**Background**

Builders of small assembly machines need to push, lift, stop and clamp light parts without designing a slide for each station. They need a compact guided pneumatic cylinder: a double-acting air cylinder whose moving tool face stays square and carries the tool directly. The machine supplies the valve, throttles and guarding.

The maker is a small pneumatics company that will build 6,000 a year. It can pay for simple dies and moulds, but assembles every unit by hand.

**Goals**

- Stroke of 40 mm, never less and at most 1.5 mm more.
- Push against 40 N over the full stroke at 0.5 MPa.
- Carry a 1.4 kg tool, or 14 N across the stroke at the tool face, at any position.
- Travel at up to 500 mm/s and stop that tool at either end without metal striking metal.
- Let the tool face turn by no more than 0.1° either way from play.

**Constraints**

- At most 70 mm wide, 30 mm high and 95 mm long when retracted; at most 400 g.
- Supply up to 0.8 MPa; pressure parts must stand 1.0 MPa. Surroundings from -10 to 60 °C.
- Tool face: four M4 threads on 48 x 14 mm and two 3 mm pin holes 23 mm apart.
- Mounting: four screws on 23 x 40 mm, M4 from above or M5 from below; M4 T-bolts 37 mm apart below; or four M4 threads on 50 x 18 mm at the rear. The lower and rear faces each locate on two 3 mm pins 23 mm apart.
- Air connects through M5 ports, from above or from the left side. Unused ports arrive plugged.
- The customer's 4 mm round magnetic switches must fit from above or below, without standing proud of the mounting faces.
- The unit must work when its rear face is bolted flat to a wall.

---

**What the brief asks of the structure**

The worst side load is 14 N at the tool face with the slide fully out. The worst blow is the tool and about 0.13 kg of slide at 500 mm/s: ½ x 1.53 x 0.5² = 0.19 J, with the air still pushing.

**1. A 12 mm bore**

A 10 mm bore gives 78.5 mm² x 0.5 MPa = 39 N, short of 40 N before friction. A 12 mm bore gives 113 x 0.5 = 56.5 N. A 16 mm bore would give 100 N, which nothing here needs and the end stops would have to absorb. With a 6 mm rod, the return force is 85 x 0.5 = 42 N.

**2. Two guides, flat on either side of the cylinder**

- *One guide beside the cylinder* makes the piston rod carry part of the side load. Half of it would be 7 N about 56 mm ahead of a 6.3 mm long rod cover, or some 69 N at its edge, right beside the rod seal.
- *Guides above and below* stack a 12 mm bore and two 11 mm bushes to 34 mm before any wall. The limit is 30 mm.
- *Guides left and right*, 41 mm apart, fit a body 58 x 26 mm. Running play of 0.03 mm lets the plate turn by 0.03 / 41 rad = 0.04°. The rods move as one rigid slide, so this holds at both ends of travel.

**3. 8 mm rods in plain bushes**

At the front stop the load acts 53.4 mm ahead of the bushes. Each C45 rod sees 7 N x 53.4 mm / 48.8 mm³ = 8 MPa. Eight millimetres is set by the M5 bolt in the rod's end, which leaves 1.5 mm of wall; a 6 mm rod would leave 0.5 mm.

Each rod runs in one oil-filled sintered bush, 8 x 11 x 20 mm. Edge pressure peaks near 7 / 160 + 6 x 7 x 63.4 / (8 x 20²) = 0.9 MPa. Ball bushings would need hardened rods and 15 mm seats, and this load calls for neither.

The rods are 75 mm long. Retracted, they end 1 mm inside the rear face; fully out, they still fill the bushes. Two notches in the rear face let the guide bores breathe against a wall.

**4. An extruded body**

At 6,000 a year a die pays. It forms the bores, T-slots, weight-saving channels and round switch grooves in 6063-T6. A solid 58 x 26 x 69 mm block weighs 281 g, and the keyhole-shaped grooves would still have to be cut into it. The switch lands lie 1.2 mm below the mounting faces.

The thinnest wall under pressure between cylinder and switch groove is 2.0 mm, at the rear cover seat, so hoop stress at 1.0 MPa is about 1 x 6.5 / 2.0 = 3.3 MPa. The bore is honed and hard anodised as the seal's running surface.

**5. Air past the guide bores**

A side port has to reach the cylinder over the left guide. A 2 mm drilling, dipping by 10°, does so with 0.9 mm of wall. The front one passes through the top port and opens into a 12.5 mm undercut, so the 12.3 mm piston seal slides past its edge untouched at assembly.

The rear side port must stand 16 mm forward to clear the tapped corner hole. A straight drilling there would open within the seal's travel, which begins 9.8 mm from the rear. So the cross drilling ends blind, and a slanted link from the cylinder's mouth meets it, opening 6.8 mm from the rear. A lengthwise drilling joins the rear top port, and a pressed ball closes its end.

At 500 mm/s the air moves at 113 / 3.14 x 0.5 = 18 m/s in a 2 mm drilling.

**6. A piston that guides nothing**

The piston is 11.8 mm across, so its lands clear the bore by 0.1 mm a side and the guides take the side load. A 4 mm pilot centres it on the stainless rod; an M3 thread clamps it. A ring magnet sits between piston and keeper. Both are aluminium, like the body, so the field reaches the switches.

The rod runs in the collar with 0.02 mm a side. The collar lies within the length of the guide bushes, where guide play moves the rod by only 0.015 mm.

**7. Urethane at both ends**

Air cushions would need needle valves and more drillings around ports that have no wall to spare. Two snap-on TPU bumpers, 2.5 mm thick, do the job. With a modulus near 50 MPa and 56 mm² of cross-section, the front one is about 1,130 N/mm stiff. The 0.19 J blow plus 90 N of air squeezes it by about 0.7 mm with 750 N. It stands 1.2 mm before its nose, so metal stays clear.

The bumpers touch 40.4 mm apart, so small errors in the pieces don't cost stroke.

**8. Covers on retaining rings**

Each cover bears on a ring in a 13.6 mm groove. The split ring bears on about 11 mm² of the groove's flank, so the blow puts 750 / 11 = 68 MPa on it. The rings have short lugs, because only 3.5 mm lies between seat and rod.

**9. A 7 mm steel end plate**

Low-head M5 bolts sink 3.7 mm and the rods seat 1 mm deep, which leaves 2.3 mm of steel. A normal 5 mm head, sunk as far below the face, would leave 0.8 mm. The piston rod's M3 bolt has 0.2 mm of room a side, so the collar and not the plate sets the rod's line.

**Making**

- Body: extruded, sawn, milled, cross-drilled in a jig, honed, hard anodised.
- End plate: milled from flat bar, with rod seats and through holes in one clamping and the counterbores in a second, then nickel plated.
- Guide rods: bright bar, ends turned, ground, hard chromed.
- Piston rod: turned, flats milled, ground.
- Piston, keeper, collar, head cover: turned from 6061-T6 bar in two chuckings.
- Bumpers: moulded in TPU, with no undercuts.
- Label: die-cut PET film.
- Bought: bushes, seals, O-rings, rings, magnet, ball, bolts, port plugs.

There are no cables. Hoses go to the two top ports, or to the side ports once the plugs are moved.

**Assembly and service**

1. Press in the ball and both bushes.
2. Fit the head cover with its O-ring from the rear, then its ring.
3. Build up piston, seal, magnet, keeper, bumpers and rod, with thread locker on the stud.
4. Slide the greased piston in from the front, then the collar with its seals, then the ring.
5. Bolt the guide rods to the plate in a soft-jawed clamp at the bushes' pitch.
6. Slide the guides in. With the slide retracted, hold the rod by its flats and tighten the centre bolt.
7. Fit the side plugs, test for leaks and smooth travel, and apply the label.

A seal change undoes the centre bolt and the retaining rings; the guide rods stay on the plate.

**Check against the brief**

- Stroke: 40.4 mm between stops as drawn, for 40 to 41.5 mm. The lower 0.4 mm must cover the length errors of nine pieces, whose tolerances have still to be added up.
- 40 N push: to be tested. Under the full side load the bushes carry 14 x (73.4 + 53.4) / 20 = 89 N, which at a friction of 0.1 takes 9 N of the 56.5 N and leaves 47.5 N before seal friction. The return has only 42 N, so it suits lighter loads.
- 1.4 kg or 14 N across: met for strength with the slide fully out and the load at the tool face, 8 MPa in rods that yield above 300 MPa; a tool whose weight lies further out must be lighter. Bush wear to be tested.
- 500 mm/s and stops: to be tested. The blow also puts 750 / 5.03 = 150 MPa in the M3 stud. I treat it as a limit, not lasting duty, which the brief doesn't provide for, so this stays open. The stud's fatigue life, with preload and cold, stiff bumpers, has to be worked out; if it is too short, the stud must grow, or the buyer be asked whether the throttles may hold a full load to about 250 mm/s.
- Turning: met about the stroke axis, 0.04°. Tilt in the 20 mm bushes is 0.03 / 20 rad = 0.09°, a margin thin enough that it has to be tested. The limit is reached at 0.035 mm of play, so the fits of rod, chrome and bush must be toleranced to that.
- Size: met, 61.1 mm wide over the plugs (limit 70), 26.1 mm high over the label (30), 82 mm long (95).
- Mass: met, about 330 g of 400 g.
- 1.0 MPa: low stress by calculation, 3.3 MPa against a yield of about 170 MPa; leak tightness to be tested.
- -10 to 60 °C: to be tested with the nitrile seals and TPU bumpers.
- Mounting, tool and port patterns: met, with screws on 23 x 40 mm, T-slots 37 mm apart, rear M4 on 50 x 18 mm, tool M4 on 48 x 14 mm, pins 23 mm apart and M5 ports.
- Switches: they fit below the mounting faces; switching to be tested.
- Rear face on a wall: the notches let the guide bores breathe, but the full blow squeezes the rear bumper by about 0.6 mm and leaves the rods some 0.4 mm from the wall. Length errors and warm TPU can use that up, so the rods must be shortened; they have 7 mm to spare behind the bushes.

Weak spots I accept: about 0.7 mm of wall between the front side port and the guide bush, which keeps port threads to 5.5 mm; a front cross drilling some 13 diameters deep; and a 6 mm gap behind the retracted plate, a pinch point that the machine must guard.

design.py (build123d, millimetres) builds the pieces and their assembly, and ends with product, the parts list, where each made piece names the folder of its shop programs. Its other words: bodies: what moves as one, the first standing still; joins: how the copies of a body hold; joints: a tree, each at 0 in the pose drawn; flexible: thin and springy; stops: copies that meet at the end of a range; order: each copy with the way it comes from, and how far; show: about six seconds of the product at work; stands: false if it is held, hung or bolted down; mounted: what a wall, door or bench holds; carries: the load of its use; yearly: how many are made in a year; spec: the ratings, loads, sizes and flows of such a product; drives: what moves each axis; tools: tool points with their payload.

FILE: design.py
"""Compact guided air cylinder 12 bore, 40 stroke, plain guide bearings, drawn extended.

x runs across the body, y from its rear face toward the plate, z up from its bottom face.
Round pieces are built along their own z, which points toward the plate when they are fitted.
"""
from math import cos, radians, sin, tan

from build123d import *


# Main sizes
BORE, STROKE = 12, 40
OVERTRAVEL = 0.4  # left before the front stop as drawn: the stroke may be 1.5 long but never short
BODY_W, BODY_H, BODY_L = 58, 26, 29 + STROKE
AXIS_Z = BODY_H / 2
GUIDE_X = 20.5
PLATE_GAP = 6  # body to plate when retracted: a pinch point that the host machine has to guard
EDGE = 0.3  # lead-in at bores and shaft ends
DRILL_POINT = 140
PITCH = {3: 0.5, 4: 0.7, 5: 0.8}  # ISO metric coarse
THREAD_SINK = 0.2  # countersink beyond a thread's major radius

# Extruded profile
CORNER_R, STEP_R = 0.4, 0.2
WALL_LEAN = 15
MIDDLE_DROP = 1.2  # the switch lands lie below the mounting faces
BOTTOM_RECESS_W = 16
CHANNEL_DEPTH, CHANNEL_INNER_X = 4, 10.7
CHANNEL_LEFT_X, CHANNEL_RIGHT_X = -12.8, 21.8
VEE_XS, VEE_DEPTH = (-27.2, -24.2, -23.1), 1.3
RELIEF_XS, RELIEF_H = (24.2, 25.4), 0.4
FLANK_R, FLANK_MOUTH, FLANK_DEPTH, FLANK_LEAN = 8, 14, 5, 20
PORT_WALL_ZS = (15, 16.2)  # the left flank runs out into the wall of the side ports
GROOVE_D, GROOVE_MOUTH, GROOVE_PITCH, GROOVE_DEPTH = 4.2, 3.4, 8, 3.2  # for 4 mm round auto switches (D-M9, D-A9)
TEE_X, TEE_NECK, TEE_W, TEE_H, TEE_LIP, TEE_DEPTH = 18.5, 4.4, 7.4, 3.7, 2, 6.2  # T-slots for M4 bolts
TEE_ROOF_R = 7

# Bores
SEAT_D, SEAT_DEPTH, SEAT_LEAN = 13, 5.4, 30  # cover seats
RING_GROOVE_D, RING_GROOVE_W, RING_MARGIN = 13.6, 1.15, 1.5  # groove to JIS B 2804 for a 13 bore
UNDERCUT_D, UNDERCUT_L = 12.5, 2.2  # takes the piston seal past the front passage's edge without touching it
GUIDE_BORE = 10.8
BUSH_SEAT_D, BUSH_L, BUSH_PRESS = 11, 20, 0.04  # H7 for an oil-filled sintered bush 8 x 11 x 20
VENT_D, VENT_DEPTH = 4, 1.2  # the guide bores breathe through these when the rear face is bolted to a wall

# Fixing and locating holes
FIX_X, FIX_FRONT, FIX_PITCH = 11.5, 5, 40
FIX_D, FIX_CBORE_D, FIX_CBORE_DEPTH = 4.3, 8, 4.5  # for ISO 4762 M4 from above
FIX_THREAD, FIX_THREAD_DEPTH = 5, 10  # M5 from below
REAR_PATTERN, REAR_THREAD, REAR_THREAD_DEPTH, REAR_DRILL_DEPTH = (50, 18), 4, 10, 11.5  # depths
DOWEL_D, DOWEL_DEPTH, DOWEL_PILOT, DOWEL_DRILL_DEPTH = 3, 6, 2.8, 6.7  # H7 for ISO 2338 pins
DOWEL_SINK = 0.15
DOWEL_SLOT_L = 3.5  # in the bottom face, as deep as the hole beside it

# Air ports M5 x 0.8 and their passages
PORT_THREAD, PORT_THREAD_DEPTH, PORT_DRILL_DEPTH = 5, 5.5, 6.7  # 4 of full thread and a bottoming tap's lead
PORT_X, PORT_Z = -18, AXIS_Z + 8
FRONT_PORT_Y, REAR_TOP_PORT_Y, REAR_SIDE_PORT_Y = BODY_L - 10, 7, 16
PASSAGE_D, PASSAGE_DIP = 2, 10
PASSAGE_START = 6  # a cross drilling meets its side port's axis at this depth, so that the drill clears the thread
FRONT_CROSS_L, REAR_CROSS_L, PASSAGE_OVERRUN = 20.5, 11, 0.5
LINK_SPOT_D, LINK_SPOT_DEPTH = 2.5, 1.8  # spot face in the cylinder's wall, on which the rear link's drill starts
REAR_PASSAGE_Y = 6.8  # where it opens into the cylinder, between the head gasket and the piston seal's travel
GALLERY_D, GALLERY_DEPTH, GALLERY_SINK_D = 1.9, REAR_SIDE_PORT_Y + 1.5, 3
BALL_D, BALL_DEPTH = 2.38, 1.3  # a 3/32 inch ball
BALL_SEAT_D, BALL_SEAT_DEPTH = 2.3, 2.1  # reamed H7

# End plate
PLATE_W, PLATE_H, PLATE_T, PLATE_EDGE = 56, 22, 7, 0.4
TOOL_PATTERN, TOOL_THREAD = (48, 14), 4
GUIDE_SEAT_DEPTH = 1
GUIDE_BOLT_HOLE, GUIDE_CBORE_D, GUIDE_CBORE_DEPTH = 5.5, 9, 3.7
CENTRE_BOLT_HOLE, CENTRE_CBORE_D, CENTRE_CBORE_DEPTH = 3.4, 6.5, 3.3
CBORE_SINK = 0.2

# Rods
GUIDE_D, GUIDE_L = 8, 75  # length
GUIDE_PLAY = 0.08  # chrome takes 0.03 and the pressed bush closes by 0.02, which leaves 0.03 to run
GUIDE_THREAD, GUIDE_THREAD_DEPTH, GUIDE_DRILL_DEPTH = 5, 10, 12.5
ROD_D, ROD_PLAY, ROD_CHAMFER = 6, 0.04, 0.5
ROD_FLATS, ROD_FLATS_L, ROD_TURN = 5, 3, -15
ROD_RAMP = 30  # the flats run out in ramps, which lift the rod seal's lip onto the rod
ROD_THREAD, ROD_THREAD_DEPTH, ROD_DRILL_DEPTH = 3, 8, 9.5
STUD_THREAD, STUD_L, STUD_THREAD_L = 3, 9, 4.2  # carries the piston
PILOT_D, PILOT_L, PILOT_PLAY, PILOT_EDGE = 4, 3.8, 0.02, 0.15  # centres the piston on the rod

# Covers
COVER_PLAY, COVER_EDGE = 0.06, 0.2
COVER_FLOAT = 0.2  # end play that lets the ring spring in; the air holds each cover out against its ring
HEAD_L, HEAD_LAND, COLLAR_L = 3.5, 1, 6.3
GASKET_CORD, GASKET_GROOVE_W, GASKET_GROOVE_DEPTH, GASKET_LAND = 1, 1.3, 0.8, 0.8
ROD_SEAL_D, ROD_SEAL_W, ROD_SEAL_GROOVE_W, ROD_SEAL_LAND = 9, 2, 2.2, 1.2
LIP_PRESS, LIP_T = 0.15, 0.5

# Piston, magnet and bumpers
PISTON_D, PISTON_HEAD_L, PISTON_LAND = 11.8, 4.5, 1.3  # the lands clear the bore: the guides take the side load
PISTON_PILOT_DEPTH = 2.7  # also takes the stud's plain run-out, so that the piston screws home against the keeper
PISTON_THREAD_DEPTH, PISTON_DRILL_DEPTH = 7.3, 8.1  # blind, so that no air passes the seal along the thread
PISTON_GROOVE_D, PISTON_GROOVE_W, PISTON_SEAL_W = 8, 2, 1.5
MAGNET_D, MAGNET_BORE, MAGNET_L, MAGNET_PLAY = 11.5, 7, 3, 0.1
KEEPER_D, KEEPER_T, KEEPER_HOLE = 11.6, 1.2, 4.1
FRONT_NOSE_D, REAR_NOSE_D, NOSE_L = 5.6, 4.5, 1.3
BARB, BEAD_H = 0.3, 0.8  # each bumper snaps in behind the barb of its nose
# Urethane 95 Shore A. Full payload at top speed (0.19 J) squeezes a bumper by 0.7 of the 1.2 that it stands before
# its nose. For long life the machine's throttles slow a heavy load, as with any rubber-buffered cylinder.
FRONT_BUMPER_D, REAR_BUMPER_D, BUMPER_L = 10.5, 10, 2.5
AIR_SLOT_W, AIR_SLOT_DEPTH = 1.5, 0.5  # let air onto the whole piston while a bumper lies on its cover

# Bought M5 blanking plugs: the steel core of the captive washer takes their 1 to 1.5 N m, and its rubber skin seals
PLUG_AF, PLUG_CORNERS, PLUG_HEAD_H, PLUG_CROWN_R, PLUG_FOOT_R, PLUG_TURN = 7, 7.7, 2.4, 0.9, 0.5, -15
PLUG_SLOT_L, PLUG_SLOT_W, PLUG_SLOT_DEPTH = 5.5, 1, 1.1  # a driver slot that stops short of the flats
PLUG_L, PLUG_TIP = 4, 0.5  # as short as an M5 air fitting's stud, so that it fits a top port too
PLUG_NECK_D, PLUG_NECK_L = 4.5, 0.8  # the washer is caught here, behind the thread
WASHER_D, WASHER_BORE, WASHER_T = 7, 4.6, 0.7

# Label
LABEL_W, LABEL_L, LABEL_T, LABEL_R, LABEL_X = 8, 29, 0.1, 1.2, -18.7
PORT_SEAT_R = 4.2

# Bought fasteners: thread, length, head diameter, head height, socket, socket depth
GUIDE_BOLT = (GUIDE_THREAD, 10, 8.5, 3.5, 3, 2.7)  # DIN 7984
CENTRE_BOLT = (ROD_THREAD, 10, 5.5, 3, 2.5, 1.65)  # ISO 4762
RING_T, RING_BACK, RING_OFFSET = 1, 1.8, 0.4  # JIS B 2804, 13 x 1, whose short lugs pass between seat and piston rod
RING_LUG_D, RING_EYE_D, RING_EYE_R, RING_EYE_ANGLE = 3.2, 1.5, 5, 35

# Sizes and places that follow from those above
SEAT_CONE_L = (SEAT_D - BORE) / 2 / tan(radians(SEAT_LEAN))
RING_RAMP_L = (RING_GROOVE_D - SEAT_D) / 2 / tan(radians(SEAT_LEAN))
UNDERCUT_RAMP_L = (UNDERCUT_D - BORE) / 2 / tan(radians(SEAT_LEAN))
COVER_DEPTH = RING_MARGIN + RING_T
COVER_D, SPIGOT_D = SEAT_D - COVER_PLAY, BORE - COVER_PLAY
COVER_RIM_L = SEAT_DEPTH - COVER_DEPTH - COVER_FLOAT + COVER_PLAY / 2 / tan(radians(SEAT_LEAN))
HEAD_TIP_D = COVER_D - 2 * (HEAD_L - COVER_RIM_L) * tan(radians(SEAT_LEAN))
PISTON_L = PISTON_HEAD_L + MAGNET_L + MAGNET_PLAY
FIX_MID_Y = BODY_L - FIX_FRONT - FIX_PITCH / 2
TOP_PORT_YS, SIDE_PORT_YS = (REAR_TOP_PORT_Y, FRONT_PORT_Y), (REAR_SIDE_PORT_Y, FRONT_PORT_Y)
LABEL_Y = FRONT_PORT_Y - PORT_SEAT_R - LABEL_L / 2
GUIDE_XS = (-GUIDE_X, GUIDE_X)
PLATE_Y = BODY_L + PLATE_GAP + STROKE
COLLAR_Y = BODY_L - COVER_DEPTH - COLLAR_L
KEEPER_Y = COLLAR_Y - OVERTRAVEL - BUMPER_L - KEEPER_T
PISTON_Y = KEEPER_Y - PISTON_L
ROD_Y = KEEPER_Y + KEEPER_T + NOSE_L
ROD_L = PLATE_Y - ROD_Y
ROD_SEAL_Z = COLLAR_L - ROD_SEAL_LAND - ROD_SEAL_GROOVE_W

UP = (Align.CENTER, Align.CENTER, Align.MIN)
DOWN = (Align.CENTER, Align.CENTER, Align.MAX)
STANDING = (Align.CENTER, Align.MIN)
CORNER = (Align.MIN, Align.MIN)


def point_length(d):
    """Length of a drill's point."""
    return d / 2 / tan(radians(DRILL_POINT / 2))


def drilled(d, depth):
    """A blind hole at the current locations that ends in the drill's point."""
    Cylinder(d / 2, depth, align=DOWN, mode=Mode.SUBTRACT)
    with Locations((0, 0, -depth)):
        Cone(0, d / 2, point_length(d), align=DOWN, mode=Mode.SUBTRACT)


def sunk(d, depth, lead_in):
    """A flat-bottomed hole with a chamfered mouth at the current locations."""
    Cylinder(d / 2, depth, align=DOWN, mode=Mode.SUBTRACT)
    Cone(d / 2, d / 2 + lead_in, lead_in, align=DOWN, mode=Mode.SUBTRACT)


def tapped(thread, depth, drill_depth):
    """A blind tapped hole at the current locations."""
    sunk(thread, depth, THREAD_SINK)
    drilled(thread - PITCH[thread], drill_depth)


def passages():
    """The three slanted air drillings, as start, direction and depth."""
    # Two parallel cross drillings lead from the side ports over the guide bore. The front one passes through
    # its top port into the cylinder; the rear one passes through the gallery and ends blind
    rear_start, front_start = (Vector(-BODY_W / 2 + PASSAGE_START, y, PORT_Z) for y in SIDE_PORT_YS)
    across = Vector(cos(radians(PASSAGE_DIP)), 0, -sin(radians(PASSAGE_DIP)))
    # A short link, from a spot face inside the cylinder's rear mouth, meets that blind end
    junction = rear_start + across * REAR_CROSS_L
    opening = Vector(0, REAR_PASSAGE_Y, AXIS_Z) + Vector(junction.X, 0, junction.Z - AXIS_Z).normalized() * BORE / 2
    link_way = (junction - opening).normalized()
    link_start = opening + link_way * LINK_SPOT_DEPTH
    return [(front_start, across, FRONT_CROSS_L), (rear_start, across, REAR_CROSS_L + PASSAGE_OVERRUN),
            (link_start, link_way, (junction - link_start).length + PASSAGE_OVERRUN)]


def body_profile(bore, guide_bore):
    """The extrusion's section as seen from the rear, with bores of those sizes."""
    side, lean = BODY_W / 2, tan(radians(WALL_LEAN))
    floor, land = BODY_H - CHANNEL_DEPTH, BODY_H - MIDDLE_DROP
    land_x = CHANNEL_INNER_X - (land - floor) * lean

    with BuildSketch() as flanks:
        with Locations((side, AXIS_Z)):
            Trapezoid(FLANK_MOUTH, FLANK_DEPTH, 90 - FLANK_LEAN, rotation=90, align=STANDING)
        with Locations((GUIDE_X, AXIS_Z)):
            Circle(FLANK_R, mode=Mode.SUBTRACT)
        mirror(about=Plane.YZ)
        crest = -GUIDE_X - FLANK_R
        Polygon((-GUIDE_X, AXIS_Z), (-GUIDE_X, BODY_H), (-side, BODY_H), (-side, PORT_WALL_ZS[1]),
                (crest, PORT_WALL_ZS[0]), (crest, AXIS_Z), align=None, mode=Mode.SUBTRACT)

    with BuildSketch() as underside:
        with Locations((TEE_X - TEE_W / 2, TEE_LIP)):
            Rectangle(TEE_NECK, AXIS_Z - TEE_LIP, align=CORNER)
        with Locations((GUIDE_X, AXIS_Z)):
            Circle(TEE_ROOF_R, mode=Mode.SUBTRACT)
        with Locations((TEE_X, TEE_LIP)):
            Rectangle(TEE_W, TEE_H, align=STANDING)
        with Locations((TEE_X, 0)):
            Rectangle(TEE_NECK, TEE_DEPTH, align=STANDING)
        Polygon((RELIEF_XS[0], 0), (side, 0), (side, RELIEF_H), (RELIEF_XS[1], RELIEF_H), align=None)
        mirror(about=Plane.YZ)
        Trapezoid(BOTTOM_RECESS_W + 2 * MIDDLE_DROP * lean, MIDDLE_DROP, 90 - WALL_LEAN, align=STANDING)

    with BuildSketch() as profile:
        Rectangle(BODY_W, BODY_H, align=STANDING)
        add(flanks.sketch, mode=Mode.SUBTRACT)
        add(underside.sketch, mode=Mode.SUBTRACT)
        # Top: the vee, then the narrow channel, the switch land and the wide channel
        Polygon(*zip(VEE_XS, (BODY_H, BODY_H - VEE_DEPTH, BODY_H)), align=None, mode=Mode.SUBTRACT)
        Polygon((CHANNEL_LEFT_X - CHANNEL_DEPTH * lean, BODY_H), (CHANNEL_LEFT_X, floor), (-CHANNEL_INNER_X, floor),
                (-land_x, land), (land_x, land), (CHANNEL_INNER_X, floor), (CHANNEL_RIGHT_X, floor),
                (CHANNEL_RIGHT_X + CHANNEL_DEPTH * lean, BODY_H), align=None, mode=Mode.SUBTRACT)
        # Switch grooves
        with Locations((0, AXIS_Z)):
            with GridLocations(GROOVE_PITCH, BODY_H - 2 * GROOVE_DEPTH, 2, 2):
                Circle(GROOVE_D / 2, mode=Mode.SUBTRACT)
            with GridLocations(GROOVE_PITCH, BODY_H - GROOVE_DEPTH, 2, 2):
                Rectangle(GROOVE_MOUTH, GROOVE_DEPTH, mode=Mode.SUBTRACT)
        # Die radii: small at the step in each T-slot's roof
        step = Vector(TEE_X + TEE_NECK / 2, TEE_DEPTH)
        fillet([v for v in profile.vertices() if (Vector(abs(v.X), v.Y) - step).length < 1], STEP_R)
        fillet(sharp_corners(profile.face()), CORNER_R)
        with Locations((0, AXIS_Z)):
            Circle(bore / 2, mode=Mode.SUBTRACT)
            with GridLocations(2 * GUIDE_X, 0, 2, 1):
                Circle(guide_bore / 2, mode=Mode.SUBTRACT)
    return profile.sketch


def sharp_corners(outline):
    """The vertices of a face at which its edges aren't tangent."""
    ends = [(edge @ t, edge % t) for edge in outline.edges() for t in (0, 1)]
    corners = []
    for corner in outline.vertices():
        first, second = (way for at, way in ends if (at - Vector(corner)).length < 1e-4)
        if first.cross(second).length > 0.1:
            corners.append(corner)
    return corners


def make_body():
    rear = Plane((0, 0, AXIS_Z), x_dir=(1, 0, 0), z_dir=(0, -1, 0))
    front = Plane((0, BODY_L, AXIS_Z), x_dir=(1, 0, 0), z_dir=(0, 1, 0))
    bottom = Plane((0, FIX_MID_Y, 0), x_dir=(1, 0, 0), z_dir=(0, 0, -1))
    left = Plane((-BODY_W / 2, 0, PORT_Z), x_dir=(0, 1, 0), z_dir=(-1, 0, 0))
    profile = Plane.XZ * body_profile(BORE, GUIDE_BORE)
    with BuildPart() as body:
        extrude(profile, amount=BODY_L, dir=(0, 1, 0))
        # Cover seat, cone and ring groove at each end of the cylinder
        with Locations(rear, front):
            sunk(SEAT_D, SEAT_DEPTH, EDGE)
            with Locations((0, 0, -SEAT_DEPTH)):
                Cone(BORE / 2, SEAT_D / 2, SEAT_CONE_L, align=DOWN, mode=Mode.SUBTRACT)
            with Locations((0, 0, -RING_MARGIN)):
                Cylinder(RING_GROOVE_D / 2, RING_GROOVE_W, align=DOWN, mode=Mode.SUBTRACT)
        # The rear groove's unloaded flank is a ramp, which leads the head gasket into its seat
        with Locations(rear.offset(-RING_MARGIN - RING_GROOVE_W)):
            Cone(SEAT_D / 2, RING_GROOVE_D / 2, RING_RAMP_L, align=DOWN, mode=Mode.SUBTRACT)
        # Ramped undercut, into which the front passage opens
        with BuildSketch(Plane.XY.offset(AXIS_Z)), Locations((-BORE / 2, FRONT_PORT_Y)):
            Trapezoid(UNDERCUT_L + 2 * UNDERCUT_RAMP_L, (UNDERCUT_D - BORE) / 2, SEAT_LEAN, rotation=90, align=STANDING)
        revolve(axis=Axis(front.origin, front.z_dir), mode=Mode.SUBTRACT)
        # Bush seats
        with Locations(front), GridLocations(2 * GUIDE_X, 0, 2, 1):
            sunk(BUSH_SEAT_D, BUSH_L, EDGE)
        # Rear face: guide bore mouths, vents, fixing and locating holes, air gallery
        with Locations(rear):
            with GridLocations(2 * GUIDE_X, 0, 2, 1):
                Cone(GUIDE_BORE / 2, GUIDE_BORE / 2 + EDGE, EDGE, align=DOWN, mode=Mode.SUBTRACT)
            for way in (-1, 1):
                with Locations((way * GUIDE_X, 0, VENT_D / 2 - VENT_DEPTH)):
                    Cylinder(VENT_D / 2, BODY_W / 2 - GUIDE_X, rotation=(0, way * 90, 0), align=UP, mode=Mode.SUBTRACT)
            with GridLocations(*REAR_PATTERN, 2, 2):
                tapped(REAR_THREAD, REAR_THREAD_DEPTH, REAR_DRILL_DEPTH)
            with Locations((PORT_X, PORT_Z - AXIS_Z)):
                drilled(GALLERY_D, GALLERY_DEPTH)
                Cylinder(BALL_SEAT_D / 2, BALL_SEAT_DEPTH, align=DOWN, mode=Mode.SUBTRACT)
                Cone(0, GALLERY_SINK_D / 2, GALLERY_SINK_D / 2, align=DOWN, mode=Mode.SUBTRACT)
        with Locations(rear, bottom), GridLocations(2 * FIX_X, 0, 2, 1):
            sunk(DOWEL_D, DOWEL_DEPTH, DOWEL_SINK)
            drilled(DOWEL_PILOT, DOWEL_DRILL_DEPTH)
        # Through fixing holes: counterbored from above, tapped from below
        with Locations((0, FIX_MID_Y, BODY_H - FIX_CBORE_DEPTH)), GridLocations(2 * FIX_X, FIX_PITCH, 2, 2):
            Cylinder(FIX_CBORE_D / 2, FIX_CBORE_DEPTH, align=UP, mode=Mode.SUBTRACT)
            sunk(FIX_D, BODY_H, EDGE)
        with Locations(bottom), GridLocations(2 * FIX_X, FIX_PITCH, 2, 2):
            sunk(FIX_THREAD, FIX_THREAD_DEPTH, THREAD_SINK)
        with BuildSketch(bottom), Locations((-FIX_X, 0)):
            SlotOverall(DOWEL_SLOT_L, DOWEL_D)
        extrude(amount=-DOWEL_DEPTH, mode=Mode.SUBTRACT)
        # Ports and passages; the top ports have flat floors, which leave a wall over the guide bore
        with Locations([(PORT_X, y, BODY_H) for y in TOP_PORT_YS]):
            sunk(PORT_THREAD, PORT_THREAD_DEPTH, THREAD_SINK)
            Cylinder((PORT_THREAD - PITCH[PORT_THREAD]) / 2, PORT_DRILL_DEPTH, align=DOWN, mode=Mode.SUBTRACT)
        with Locations(left), Locations([(y, 0) for y in SIDE_PORT_YS]):
            tapped(PORT_THREAD, PORT_THREAD_DEPTH, PORT_DRILL_DEPTH)
        for start, way, depth in passages():
            with Locations(Plane(start, z_dir=-way)):
                drilled(PASSAGE_D, depth)
        link_start, link_way, _ = passages()[-1]
        with Locations(Plane(link_start, z_dir=-link_way)):
            Cylinder(LINK_SPOT_D / 2, BORE / 2, align=UP, mode=Mode.SUBTRACT)
    return body.part


def make_end_plate():
    with BuildPart() as plate:
        Box(PLATE_W, PLATE_H, PLATE_T, align=UP)
        chamfer(plate.edges().filter_by(Plane.XY), PLATE_EDGE)
        with Locations((0, 0, PLATE_T)):
            CounterBoreHole(CENTRE_BOLT_HOLE / 2, CENTRE_CBORE_D / 2, CENTRE_CBORE_DEPTH)
            sunk(CENTRE_CBORE_D, CENTRE_CBORE_DEPTH, CBORE_SINK)
            with GridLocations(2 * GUIDE_X, 0, 2, 1):
                CounterBoreHole(GUIDE_BOLT_HOLE / 2, GUIDE_CBORE_D / 2, GUIDE_CBORE_DEPTH)
                sunk(GUIDE_CBORE_D, GUIDE_CBORE_DEPTH, CBORE_SINK)
        back = Plane.XY.rotated((180, 0, 0))
        with Locations(back), GridLocations(2 * GUIDE_X, 0, 2, 1):
            sunk(GUIDE_D, GUIDE_SEAT_DEPTH, DOWEL_SINK)
        with Locations(back, Plane.XY.offset(PLATE_T)):
            with GridLocations(*TOOL_PATTERN, 2, 2):
                sunk(TOOL_THREAD, PLATE_T, THREAD_SINK)
            with GridLocations(2 * FIX_X, 0, 2, 1):
                sunk(DOWEL_D, PLATE_T, DOWEL_SINK)
    return plate.part


def make_guide_rod():
    with BuildPart() as rod:
        Cylinder((GUIDE_D - GUIDE_PLAY) / 2, GUIDE_L, align=UP)
        chamfer(rod.edges().filter_by(GeomType.CIRCLE), EDGE)
        with Locations((0, 0, GUIDE_L)):
            tapped(GUIDE_THREAD, GUIDE_THREAD_DEPTH, GUIDE_DRILL_DEPTH)
    return rod.part


def make_guide_bush():
    with BuildPart() as bush:
        Cylinder((BUSH_SEAT_D + BUSH_PRESS) / 2, BUSH_L, align=UP)
        Hole(GUIDE_D / 2)
        chamfer(bush.edges().filter_by(GeomType.CIRCLE), EDGE)
    return bush.part


def make_piston_rod():
    """The shoulder that the magnet keeper bears on lies at z = 0."""
    with BuildPart() as rod:
        Cylinder((ROD_D - ROD_PLAY) / 2, ROD_L, align=UP)
        Cylinder(STUD_THREAD / 2, STUD_L, align=DOWN)
        rims = rod.edges().filter_by(GeomType.CIRCLE).sort_by(Axis.Z)
        chamfer([rims[0], rims[-1]], ROD_CHAMFER)
        Cylinder((PILOT_D - PILOT_PLAY) / 2, PILOT_L, align=DOWN)
        chamfer(rod.faces().filter_by(Plane.XY).sort_by(Axis.Z)[1].outer_wire().edges(), PILOT_EDGE)
        with Locations((0, 0, ROD_L)):
            tapped(ROD_THREAD, ROD_THREAD_DEPTH, ROD_DRILL_DEPTH)
        # Spanner flats and their ramps
        with BuildSketch(Plane.YZ):
            foot, ramp = ROD_L - ROD_FLATS_L, (ROD_D - ROD_FLATS) / 2 / tan(radians(ROD_RAMP))
            Polygon((ROD_FLATS / 2, ROD_L), (ROD_FLATS / 2, foot), (ROD_D / 2, foot - ramp), (ROD_D / 2, ROD_L), align=None)
            mirror(about=Plane.YZ)
        extrude(amount=ROD_D, both=True, mode=Mode.SUBTRACT)
    return rod.part


def nose_section(neck):
    """Half the section of a barbed nose that carries a bumper, standing on the origin."""
    with BuildSketch() as nose:
        Rectangle(neck / 2, NOSE_L, align=CORNER)
        with Locations((0, BEAD_H)):
            Rectangle(neck / 2 + BARB, NOSE_L - BEAD_H, align=CORNER)
        chamfer(nose.vertices().group_by(Axis.Y)[-1].sort_by(Axis.X)[-1], COVER_EDGE)
    return nose.sketch


def make_piston():
    """z = 0 is the rear face, on which the rear bumper lies."""
    nose = Plane.XY.rotated((-90, 0, 0)) * nose_section(REAR_NOSE_D)
    with BuildPart() as piston:
        Cylinder(PISTON_D / 2, PISTON_HEAD_L, align=UP)
        chamfer(piston.edges().filter_by(GeomType.CIRCLE), COVER_EDGE)
        Cylinder((MAGNET_BORE - MAGNET_PLAY) / 2, PISTON_L, align=UP)
        chamfer(piston.edges().sort_by(Axis.Z)[-1], EDGE)
        revolve(nose, axis=Axis.Z)
        # Seal groove
        with BuildSketch(Plane.XZ), Locations((PISTON_GROOVE_D / 2, PISTON_LAND)):
            Rectangle(BORE, PISTON_GROOVE_W, align=CORNER)
        revolve(axis=Axis.Z, mode=Mode.SUBTRACT)
        # Register and thread for the rod
        with Locations((0, 0, PISTON_L)):
            sunk(PILOT_D, PISTON_PILOT_DEPTH, PILOT_EDGE)
            Cylinder(STUD_THREAD / 2, PISTON_THREAD_DEPTH, align=DOWN, mode=Mode.SUBTRACT)
            Cylinder((STUD_THREAD - PITCH[STUD_THREAD]) / 2, PISTON_DRILL_DEPTH, align=DOWN, mode=Mode.SUBTRACT)
    return piston.part


def make_magnet_keeper():
    """The piston's front half: it shuts the magnet in and carries the front bumper."""
    nose = Pos(0, 0, KEEPER_T) * (Plane.XZ * nose_section(FRONT_NOSE_D))
    with BuildPart() as keeper:
        Cylinder(KEEPER_D / 2, KEEPER_T, align=UP)
        chamfer(keeper.edges().filter_by(GeomType.CIRCLE), COVER_EDGE)
        revolve(nose, axis=Axis.Z)
        with Locations((0, 0, KEEPER_T + NOSE_L)):
            sunk(KEEPER_HOLE, KEEPER_T + NOSE_L, PILOT_EDGE)
    return keeper.part


def make_collar():
    """The rod cover; z = 0 faces the piston."""
    with BuildPart() as collar:
        with BuildSketch(Plane.XZ):
            rim = COLLAR_L - COVER_RIM_L
            Polygon((ROD_D / 2, 0), (SPIGOT_D / 2, 0), (SPIGOT_D / 2, rim - SEAT_CONE_L), (COVER_D / 2, rim),
                    (COVER_D / 2, COLLAR_L), (ROD_D / 2, COLLAR_L), align=None)
            with Locations((BORE / 2 - GASKET_GROOVE_DEPTH, GASKET_LAND)):
                Rectangle(BORE, GASKET_GROOVE_W, align=CORNER, mode=Mode.SUBTRACT)
            with Locations((0, ROD_SEAL_Z)):
                Rectangle(ROD_SEAL_D / 2, ROD_SEAL_GROOVE_W, align=CORNER, mode=Mode.SUBTRACT)
        revolve(axis=Axis.Z)
        rims = collar.edges().filter_by(GeomType.CIRCLE).group_by(Axis.Z)
        chamfer([*rims[0], *rims[-1]], COVER_EDGE)
    return collar.part


def make_head_cover():
    """z = 0 is the outer face, which bears on the retaining ring."""
    with BuildPart() as cover:
        with BuildSketch(Plane.XZ):
            Polygon((0, 0), (COVER_D / 2, 0), (COVER_D / 2, COVER_RIM_L), (HEAD_TIP_D / 2, HEAD_L), (0, HEAD_L), align=None)
            with Locations((SEAT_D / 2 - GASKET_GROOVE_DEPTH, HEAD_LAND)):
                Rectangle(BORE, GASKET_GROOVE_W, align=CORNER, mode=Mode.SUBTRACT)
        revolve(axis=Axis.Z)
        chamfer(cover.edges().filter_by(GeomType.CIRCLE).sort_by(Axis.Z)[0], COVER_EDGE)
    return cover.part


def bumper_ring(outside, neck):
    """z = 0 lies on the piston; the slotted face strikes the cover."""
    with BuildPart() as bumper:
        Cylinder(outside / 2, BUMPER_L, align=UP)
        with Locations((0, 0, BUMPER_L)):
            CounterBoreHole(neck / 2, neck / 2 + BARB, BUMPER_L - BEAD_H)
            for turn in (-45, 45):
                Box(BORE, AIR_SLOT_W, AIR_SLOT_DEPTH, rotation=(0, 0, turn), align=DOWN, mode=Mode.SUBTRACT)
    return bumper.part


def make_front_bumper():
    return bumper_ring(FRONT_BUMPER_D, FRONT_NOSE_D)


def make_rear_bumper():
    return bumper_ring(REAR_BUMPER_D, REAR_NOSE_D)


def make_port_plug():
    with BuildPart() as plug:
        Cylinder(PLUG_CORNERS / 2, PLUG_HEAD_H, align=UP)
        fillet(plug.edges().sort_by(Axis.Z)[-1], PLUG_CROWN_R)
        fillet(plug.edges().sort_by(Axis.Z)[0], PLUG_FOOT_R)
        with BuildSketch():
            RegularPolygon(PLUG_AF / 2, 6, major_radius=False)
        extrude(amount=PLUG_HEAD_H, mode=Mode.INTERSECT)
        Cylinder(PLUG_NECK_D / 2, PLUG_NECK_L, align=DOWN)
        with Locations((0, 0, -PLUG_NECK_L)):
            Cylinder(PORT_THREAD / 2, PLUG_L - PLUG_NECK_L, align=DOWN)
        chamfer(plug.edges().sort_by(Axis.Z)[0], PLUG_TIP)
        with Locations((0, 0, PLUG_HEAD_H)):
            Box(PLUG_SLOT_W, PLUG_SLOT_L, PLUG_SLOT_DEPTH, align=DOWN, mode=Mode.SUBTRACT)
    return plug.part


def make_label():
    with BuildPart() as label:
        with BuildSketch():
            RectangleRounded(LABEL_W, LABEL_L, LABEL_R)
        extrude(amount=LABEL_T)
    return label.part


def make_socket_bolt(thread, length, head_d, head_h, socket, socket_depth):
    with BuildPart() as bolt:
        Cylinder(head_d / 2, head_h, align=UP)
        Cylinder(thread / 2, length, align=DOWN)
        rims = bolt.edges().filter_by(GeomType.CIRCLE).sort_by(Axis.Z)
        chamfer([rims[0], rims[-1]], thread / 10)
        with BuildSketch(Plane.XY.offset(head_h)):
            RegularPolygon(socket / 2, 6, major_radius=False)
        extrude(amount=-socket_depth, mode=Mode.SUBTRACT)
    return bolt.part


def make_retaining_ring():
    """As it sits in its groove, with the gap toward -x."""
    with BuildPart() as ring:
        with BuildSketch():
            Circle(RING_GROOVE_D / 2)
            with Locations((-RING_OFFSET, 0)):
                Circle(RING_GROOVE_D / 2 - RING_BACK + RING_OFFSET, mode=Mode.SUBTRACT)
            gap = 2 * RING_EYE_R * sin(radians(RING_EYE_ANGLE))
            Rectangle(RING_GROOVE_D, gap, align=(Align.MAX, Align.CENTER), mode=Mode.SUBTRACT)
            with PolarLocations(RING_EYE_R, 2, 180 - RING_EYE_ANGLE, 2 * RING_EYE_ANGLE, endpoint=True):
                Circle(RING_LUG_D / 2)
                Rectangle(RING_LUG_D, RING_LUG_D, align=(Align.MIN, Align.CENTER))
                Circle(RING_EYE_D / 2, mode=Mode.SUBTRACT)
            Circle(RING_GROOVE_D / 2, mode=Mode.INTERSECT)
        extrude(amount=RING_T)
    return ring.part


def make_gasket(outside):
    with BuildPart() as gasket:
        Torus((outside - GASKET_CORD) / 2, GASKET_CORD / 2)
    return gasket.part


def make_piston_seal():
    """A two-way ring, drawn free: the groove and the bore squeeze it."""
    inner, outer = PISTON_GROOVE_D / 2 - LIP_PRESS, BORE / 2 + LIP_PRESS
    with BuildPart() as seal:
        with BuildSketch(Plane.XZ), Locations(((inner + outer) / 2, 0)):
            SlotOverall(outer - inner, PISTON_SEAL_W)
        revolve(axis=Axis.Z)
    return seal.part


def make_rod_seal():
    """A U-ring, drawn free; its lips at z = 0 face the pressure."""
    inner, outer = ROD_D / 2 - LIP_PRESS, ROD_SEAL_D / 2 + LIP_PRESS
    with BuildPart() as seal:
        with BuildSketch(Plane.XZ):
            Polygon((inner, 0), (inner + LIP_T, 0), ((inner + outer) / 2, ROD_SEAL_W / 2), (outer - LIP_T, 0), (outer, 0),
                    (ROD_SEAL_D / 2, ROD_SEAL_W), (ROD_D / 2 + LIP_PRESS, ROD_SEAL_W), align=None)
        revolve(axis=Axis.Z)
    return seal.part


def make_plain_ring(outside, bore, length):
    with BuildPart() as ring:
        Cylinder(outside / 2, length, align=UP)
        Hole(bore / 2)
    return ring.part


def make_ball():
    with BuildPart() as ball:
        Sphere(BALL_D / 2)
    return ball.part


def along(y, x=0, turn=0):
    """A place on the cylinder's or a guide's axis, with z toward the plate."""
    return Location((x, y, AXIS_Z), (-90, 0, turn))


def side_port(y, proud):
    """A place on a side port's axis, with z pointing out of the body."""
    return Location((-BODY_W / 2 - proud, y, PORT_Z), (0, -90, PLUG_TURN))


if __name__ == "__main__":
    guide_rod, guide_bush, guide_bolt = make_guide_rod(), make_guide_bush(), make_socket_bolt(*GUIDE_BOLT)
    retaining_ring, port_plug = make_retaining_ring(), make_port_plug()
    plug_washer = make_plain_ring(WASHER_D, WASHER_BORE, WASHER_T)
    assembly = Compound(children=[
        Location((0, 0, 0)) * make_body(),  # Body-1
        Location((LABEL_X, LABEL_Y, BODY_H)) * make_label(),  # Label-1
        Location((PORT_X, BALL_DEPTH, PORT_Z)) * make_ball(),  # Passage ball-1
        *[side_port(y, WASHER_T) * port_plug for y in SIDE_PORT_YS],  # Port plug
        *[side_port(y, 0) * plug_washer for y in SIDE_PORT_YS],  # Plug washer
        *[along(BODY_L - BUSH_L, x) * guide_bush for x in GUIDE_XS],  # Guide bush
        *[along(y) * retaining_ring for y in (RING_MARGIN, BODY_L - COVER_DEPTH)],  # Retaining ring
        along(COVER_DEPTH) * make_head_cover(),  # Head cover-1
        along(COVER_DEPTH + HEAD_LAND + GASKET_GROOVE_W / 2) * make_gasket(SEAT_D),  # Head gasket-1
        along(COLLAR_Y) * make_collar(),  # Collar-1
        along(COLLAR_Y + GASKET_LAND + GASKET_GROOVE_W / 2) * make_gasket(BORE),  # Collar gasket-1
        along(COLLAR_Y + COLLAR_L - ROD_SEAL_LAND - ROD_SEAL_W) * make_rod_seal(),  # Rod seal-1
        along(PISTON_Y) * make_piston(),  # Piston-1
        along(PISTON_Y + PISTON_LAND + PISTON_GROOVE_W / 2) * make_piston_seal(),  # Piston seal-1
        Location((0, PISTON_Y, AXIS_Z), (90, 0, 0)) * make_rear_bumper(),  # Rear bumper-1
        along(PISTON_Y + PISTON_HEAD_L) * make_plain_ring(MAGNET_D, MAGNET_BORE, MAGNET_L),  # Magnet-1
        along(KEEPER_Y) * make_magnet_keeper(),  # Magnet keeper-1
        along(KEEPER_Y + KEEPER_T) * make_front_bumper(),  # Front bumper-1
        along(ROD_Y, turn=ROD_TURN) * make_piston_rod(),  # Piston rod-1
        *[along(PLATE_Y + GUIDE_SEAT_DEPTH - GUIDE_L, x) * guide_rod for x in GUIDE_XS],  # Guide rod
        along(PLATE_Y) * make_end_plate(),  # End plate-1
        *[along(PLATE_Y + PLATE_T - GUIDE_CBORE_DEPTH, x) * guide_bolt for x in GUIDE_XS],  # Guide bolt
        along(PLATE_Y + PLATE_T - CENTRE_CBORE_DEPTH) * make_socket_bolt(*CENTRE_BOLT),  # Centre bolt-1
    ])


def thread(male, d, start, end):
    return {"male": male, "d": d, "pitch": PITCH[d], "from": list(start), "to": list(end)}


MOST_BAR = 8  # rated 0.15 to 0.8 MPa
THRUST, PEAK_THRUST = 57, 90  # N outward at 0.5 and 0.8 MPa; it pulls back with only 42 and 68 N
END_BLOW = 750  # N in a bumper that stops the full payload from top speed
SIDE_LOAD = 14  # N allowed across the plate at this stroke
TOOL_POINT = [0, PLATE_Y + PLATE_T, AXIS_Z]
BLANKING_PLUG = "pneumatic M5 blanking plug with captive sealing washer (NBR-faced stainless steel)"

product = {
    "name": "Guided air cylinder",
    "yearly": 6000,
    "pieces": {
        "Body": {"folder": "body", "material": "aluminium 6063-T6", "finish": "anodised aluminium",
                 "threads": [thread(False, PORT_THREAD, (-BODY_W / 2, y, PORT_Z),
                                    (PORT_THREAD_DEPTH - BODY_W / 2, y, PORT_Z)) for y in SIDE_PORT_YS]},
        "End plate": {"folder": "end_plate", "material": "mild steel S235", "finish": "nickel"},
        "Guide rod": {"folder": "guide_rod", "material": "steel C45", "finish": "chrome"},
        "Guide bush": {"bought": "oil-impregnated sintered iron-bronze plain bush 8 x 11 x 20", "material": "sintered bronze",
                       "finish": "steel", "grams": 6},
        "Piston rod": {"folder": "piston_rod", "material": "stainless steel 303", "finish": "polished stainless steel",
                       "threads": [thread(True, STUD_THREAD, (0, 0, -STUD_L), (0, 0, STUD_THREAD_L - STUD_L))]},
        "Piston": {"folder": "piston", "material": "aluminium 6061-T6", "finish": "aluminium",
                   "threads": [thread(False, STUD_THREAD, (0, 0, PISTON_L - PISTON_PILOT_DEPTH),
                                      (0, 0, PISTON_L - PISTON_THREAD_DEPTH))]},
        "Magnet keeper": {"folder": "magnet_keeper", "material": "aluminium 6061-T6", "finish": "aluminium"},
        "Collar": {"folder": "collar", "material": "aluminium 6061-T6", "finish": "aluminium"},
        "Head cover": {"folder": "head_cover", "material": "aluminium 6061-T6", "finish": "aluminium"},
        "Front bumper": {"folder": "front_bumper", "material": "TPU", "finish": "#d9c48c plastic"},
        "Rear bumper": {"folder": "rear_bumper", "material": "TPU", "finish": "#d9c48c plastic"},
        "Port plug": {"bought": BLANKING_PLUG, "material": "steel", "finish": "nickel", "grams": 1.3,
                      "threads": [thread(True, PORT_THREAD, (0, 0, -PLUG_L), (0, 0, -PLUG_NECK_L))]},
        "Label": {"folder": "label", "material": "PET", "finish": "#dfe0e6 plastic"},
        "Guide bolt": {"bought": "DIN 7984 low head socket screw M5x10", "material": "steel", "finish": "nickel", "grams": 2.9,
                       "threads": [thread(True, GUIDE_THREAD, (0, 0, 0), (0, 0, -GUIDE_BOLT[1]))]},
        "Centre bolt": {"bought": "ISO4762 M3x10", "finish": "nickel"},
        "Retaining ring": {"bought": "JIS B 2804 internal circlip 13x1, lugs 3.4 at most, phosphated", "material": "spring steel",
                           "finish": "blackened steel", "grams": 0.4, "flexible": True},
        "Head gasket": {"bought": "ORING 11x1", "material": "rubber NBR"},
        "Collar gasket": {"bought": "ORING 10x1", "material": "rubber NBR"},
        "Piston seal": {"bought": "pneumatic two-way piston seal 12 x 8 x 1.5, NBR", "material": "rubber NBR",
                        "finish": "black rubber", "grams": 0.1},
        "Rod seal": {"bought": "pneumatic U-ring lip seal 6 x 9 x 2, NBR", "material": "rubber NBR",
                     "finish": "black rubber", "grams": 0.1},
        "Plug washer": {"bought": BLANKING_PLUG, "material": "stainless steel 304", "finish": "black rubber", "grams": 0.1},
        "Magnet": {"bought": "bonded NdFeB ring magnet 11.5 x 7 x 3, axial", "material": "bonded NdFeB",
                   "finish": "dark grey plastic", "grams": 1.2},
        "Passage ball": {"bought": f"BALL {BALL_D}"},
    },
    "bodies": {
        "frame": ["Body-1"],
        "slide": ["End plate-1", "Guide rod-1", "Guide rod-2", "Guide bolt-1", "Guide bolt-2", "Centre bolt-1", "Piston rod-1",
                  "Piston-1", "Piston seal-1", "Magnet-1", "Magnet keeper-1", "Front bumper-1", "Rear bumper-1"],
    },
    "joins": [
        ["Guide bush-1", "Body-1", "press"],
        ["Guide bush-2", "Body-1", "press"],
        ["Passage ball-1", "Body-1", "press"],  # the maker also stakes the rim over the ball
        ["Front bumper-1", "Magnet keeper-1", "snap"],
        ["Rear bumper-1", "Piston-1", "snap"],
        ["Label-1", "Body-1", "glue"],
        # Thread locker
        ["Piston-1", "Piston rod-1", "glue"],
        ["Centre bolt-1", "Piston rod-1", "glue"],
        ["Guide bolt-1", "Guide rod-1", "glue"],
        ["Guide bolt-2", "Guide rod-2", "glue"],
    ],
    "joints": [{"name": "stroke", "type": "slide", "on": "frame", "moves": "slide",
                "at": [0, BODY_L, AXIS_Z], "axis": [0, 1, 0], "range": [-STROKE, OVERTRAVEL]}],
    "stops": [{"joint": "stroke", "at": OVERTRAVEL, "between": ["Front bumper-1", "Collar-1"]},
              {"joint": "stroke", "at": -STROKE, "between": ["Rear bumper-1", "Head cover-1"]}],
    # Air is the only supply: the machine's 5/2 valve feeds the two top ports. The unit has no cable, board or switch.
    "drives": [{"joint": "stroke", "by": ["Body-1", "Piston-1"], "rated": THRUST, "peak": PEAK_THRUST, "speed": 500, "brake": False}],
    "tools": [{"on": "End plate-1", "at": TOOL_POINT, "payload_kg": 1.4}],
    "carries": [{"on": ["End plate-1"], "newtons": SIDE_LOAD}],
    "stands": False,
    "mounted": ["Body-1"],
    # The bore, both seals, the gaskets, the collar's lands and the piston rod are greased for life as they go in.
    # Seals are stretched or folded into their grooves, and the rings are closed with pliers
    "order": [
        {"put": ["Body-1"]},
        {"put": ["Passage ball-1"], "from": [0, -1, 0], "travel": 10},
        {"put": ["Guide bush-1", "Guide bush-2"], "from": [0, 1, 0], "travel": 30},
        {"group": "head cover", "steps": [
            {"put": ["Head cover-1"]},
            {"put": ["Head gasket-1"], "from": [0, 1, 0], "travel": 10}]},
        {"put": ["@head cover"], "from": [0, -1, 0], "travel": 15},
        {"put": ["Retaining ring-1"], "from": [0, -1, 0], "travel": 10},
        {"group": "piston", "steps": [
            {"put": ["Piston-1"]},
            {"put": ["Piston seal-1"], "from": [0, -1, 0], "travel": 10},
            {"put": ["Magnet-1"], "from": [0, 1, 0], "travel": 10},
            {"put": ["Magnet keeper-1"], "from": [0, 1, 0], "travel": 10},
            {"put": ["Front bumper-1"], "from": [0, 1, 0], "travel": 10},
            {"put": ["Piston rod-1"], "from": [0, 1, 0], "travel": 20},
            {"put": ["Rear bumper-1"], "from": [0, -1, 0], "travel": 10}]},
        {"put": ["@piston"], "from": [0, 1, 0], "travel": 35},
        {"group": "collar", "steps": [
            {"put": ["Collar-1"]},
            {"put": ["Rod seal-1"], "from": [0, 1, 0], "travel": 10},
            {"put": ["Collar gasket-1"], "from": [0, -1, 0], "travel": 10}]},
        {"put": ["@collar"], "from": [0, 1, 0], "travel": 65},
        {"put": ["Retaining ring-2"], "from": [0, 1, 0], "travel": 60},
        # The guide rods stand in a soft-jawed clamp at the bushes' pitch, which takes the torque of their bolts.
        # They stay on the plate for good: a seal change undoes only the centre bolt.
        {"group": "guides", "steps": [
            {"put": ["Guide rod-1", "Guide rod-2"]},
            {"put": ["End plate-1"], "from": [0, 1, 0], "travel": 15},
            {"put": ["Guide bolt-1", "Guide bolt-2"], "from": [0, 1, 0], "travel": 20}]},
        {"put": ["@guides"], "from": [0, 1, 0], "travel": 85},
        # Tightened against the rod's flats with the slide pushed in, so that the collar lines the rod up
        {"put": ["Centre bolt-1"], "from": [0, 1, 0], "travel": 20},
        {"put": ["Port plug-1", "Plug washer-1"], "from": [-1, 0, 0], "travel": 10},
        {"put": ["Port plug-2", "Plug washer-2"], "from": [-1, 0, 0], "travel": 10},
        {"put": ["Label-1"], "from": [0, 0, 1], "travel": 10},
    ],
    "show": [
        {"move": {"stroke": -STROKE}, "seconds": 2},
        {"move": {"stroke": 0}, "seconds": 2},
        {"move": {"stroke": -STROKE}, "seconds": 1},
        {"move": {"stroke": 0}, "seconds": 1},
    ],
    "spec": {
        "size": [BODY_W + WASHER_T + PLUG_HEAD_H, PLATE_Y + PLATE_T, BODY_H],
        "grams": 330,
        "mates": [["Body-1", "M5"], ["Body-1", "M4"], ["End plate-1", "M4"]],
        "work": [{"drive": "stroke", "by": "fluid", "out": "stroke", "travel": STROKE, "newtons": 40, "rated": THRUST}],
        "loads": [{"in": "Body-1", "bar": 10},
                  {"on": "End plate-1", "newtons": SIDE_LOAD, "way": [0, 0, -1], "at": TOOL_POINT},
                  {"joint": "stroke", "newtons": PEAK_THRUST},
                  {"joint": "stroke", "newtons": END_BLOW}],
        "flows": [{"of": "air", "bar": MOST_BAR, "in": [PORT_X, REAR_TOP_PORT_Y, BODY_H - 1],
                   "out": [0, REAR_PASSAGE_Y, AXIS_Z + BORE / 3], "bore": 1},
                  {"of": "air", "bar": MOST_BAR, "in": [PORT_X, FRONT_PORT_Y, BODY_H - 1],
                   "out": [0, FRONT_PORT_Y, AXIS_Z + (BORE + FRONT_BUMPER_D) / 4]}],
    },
}
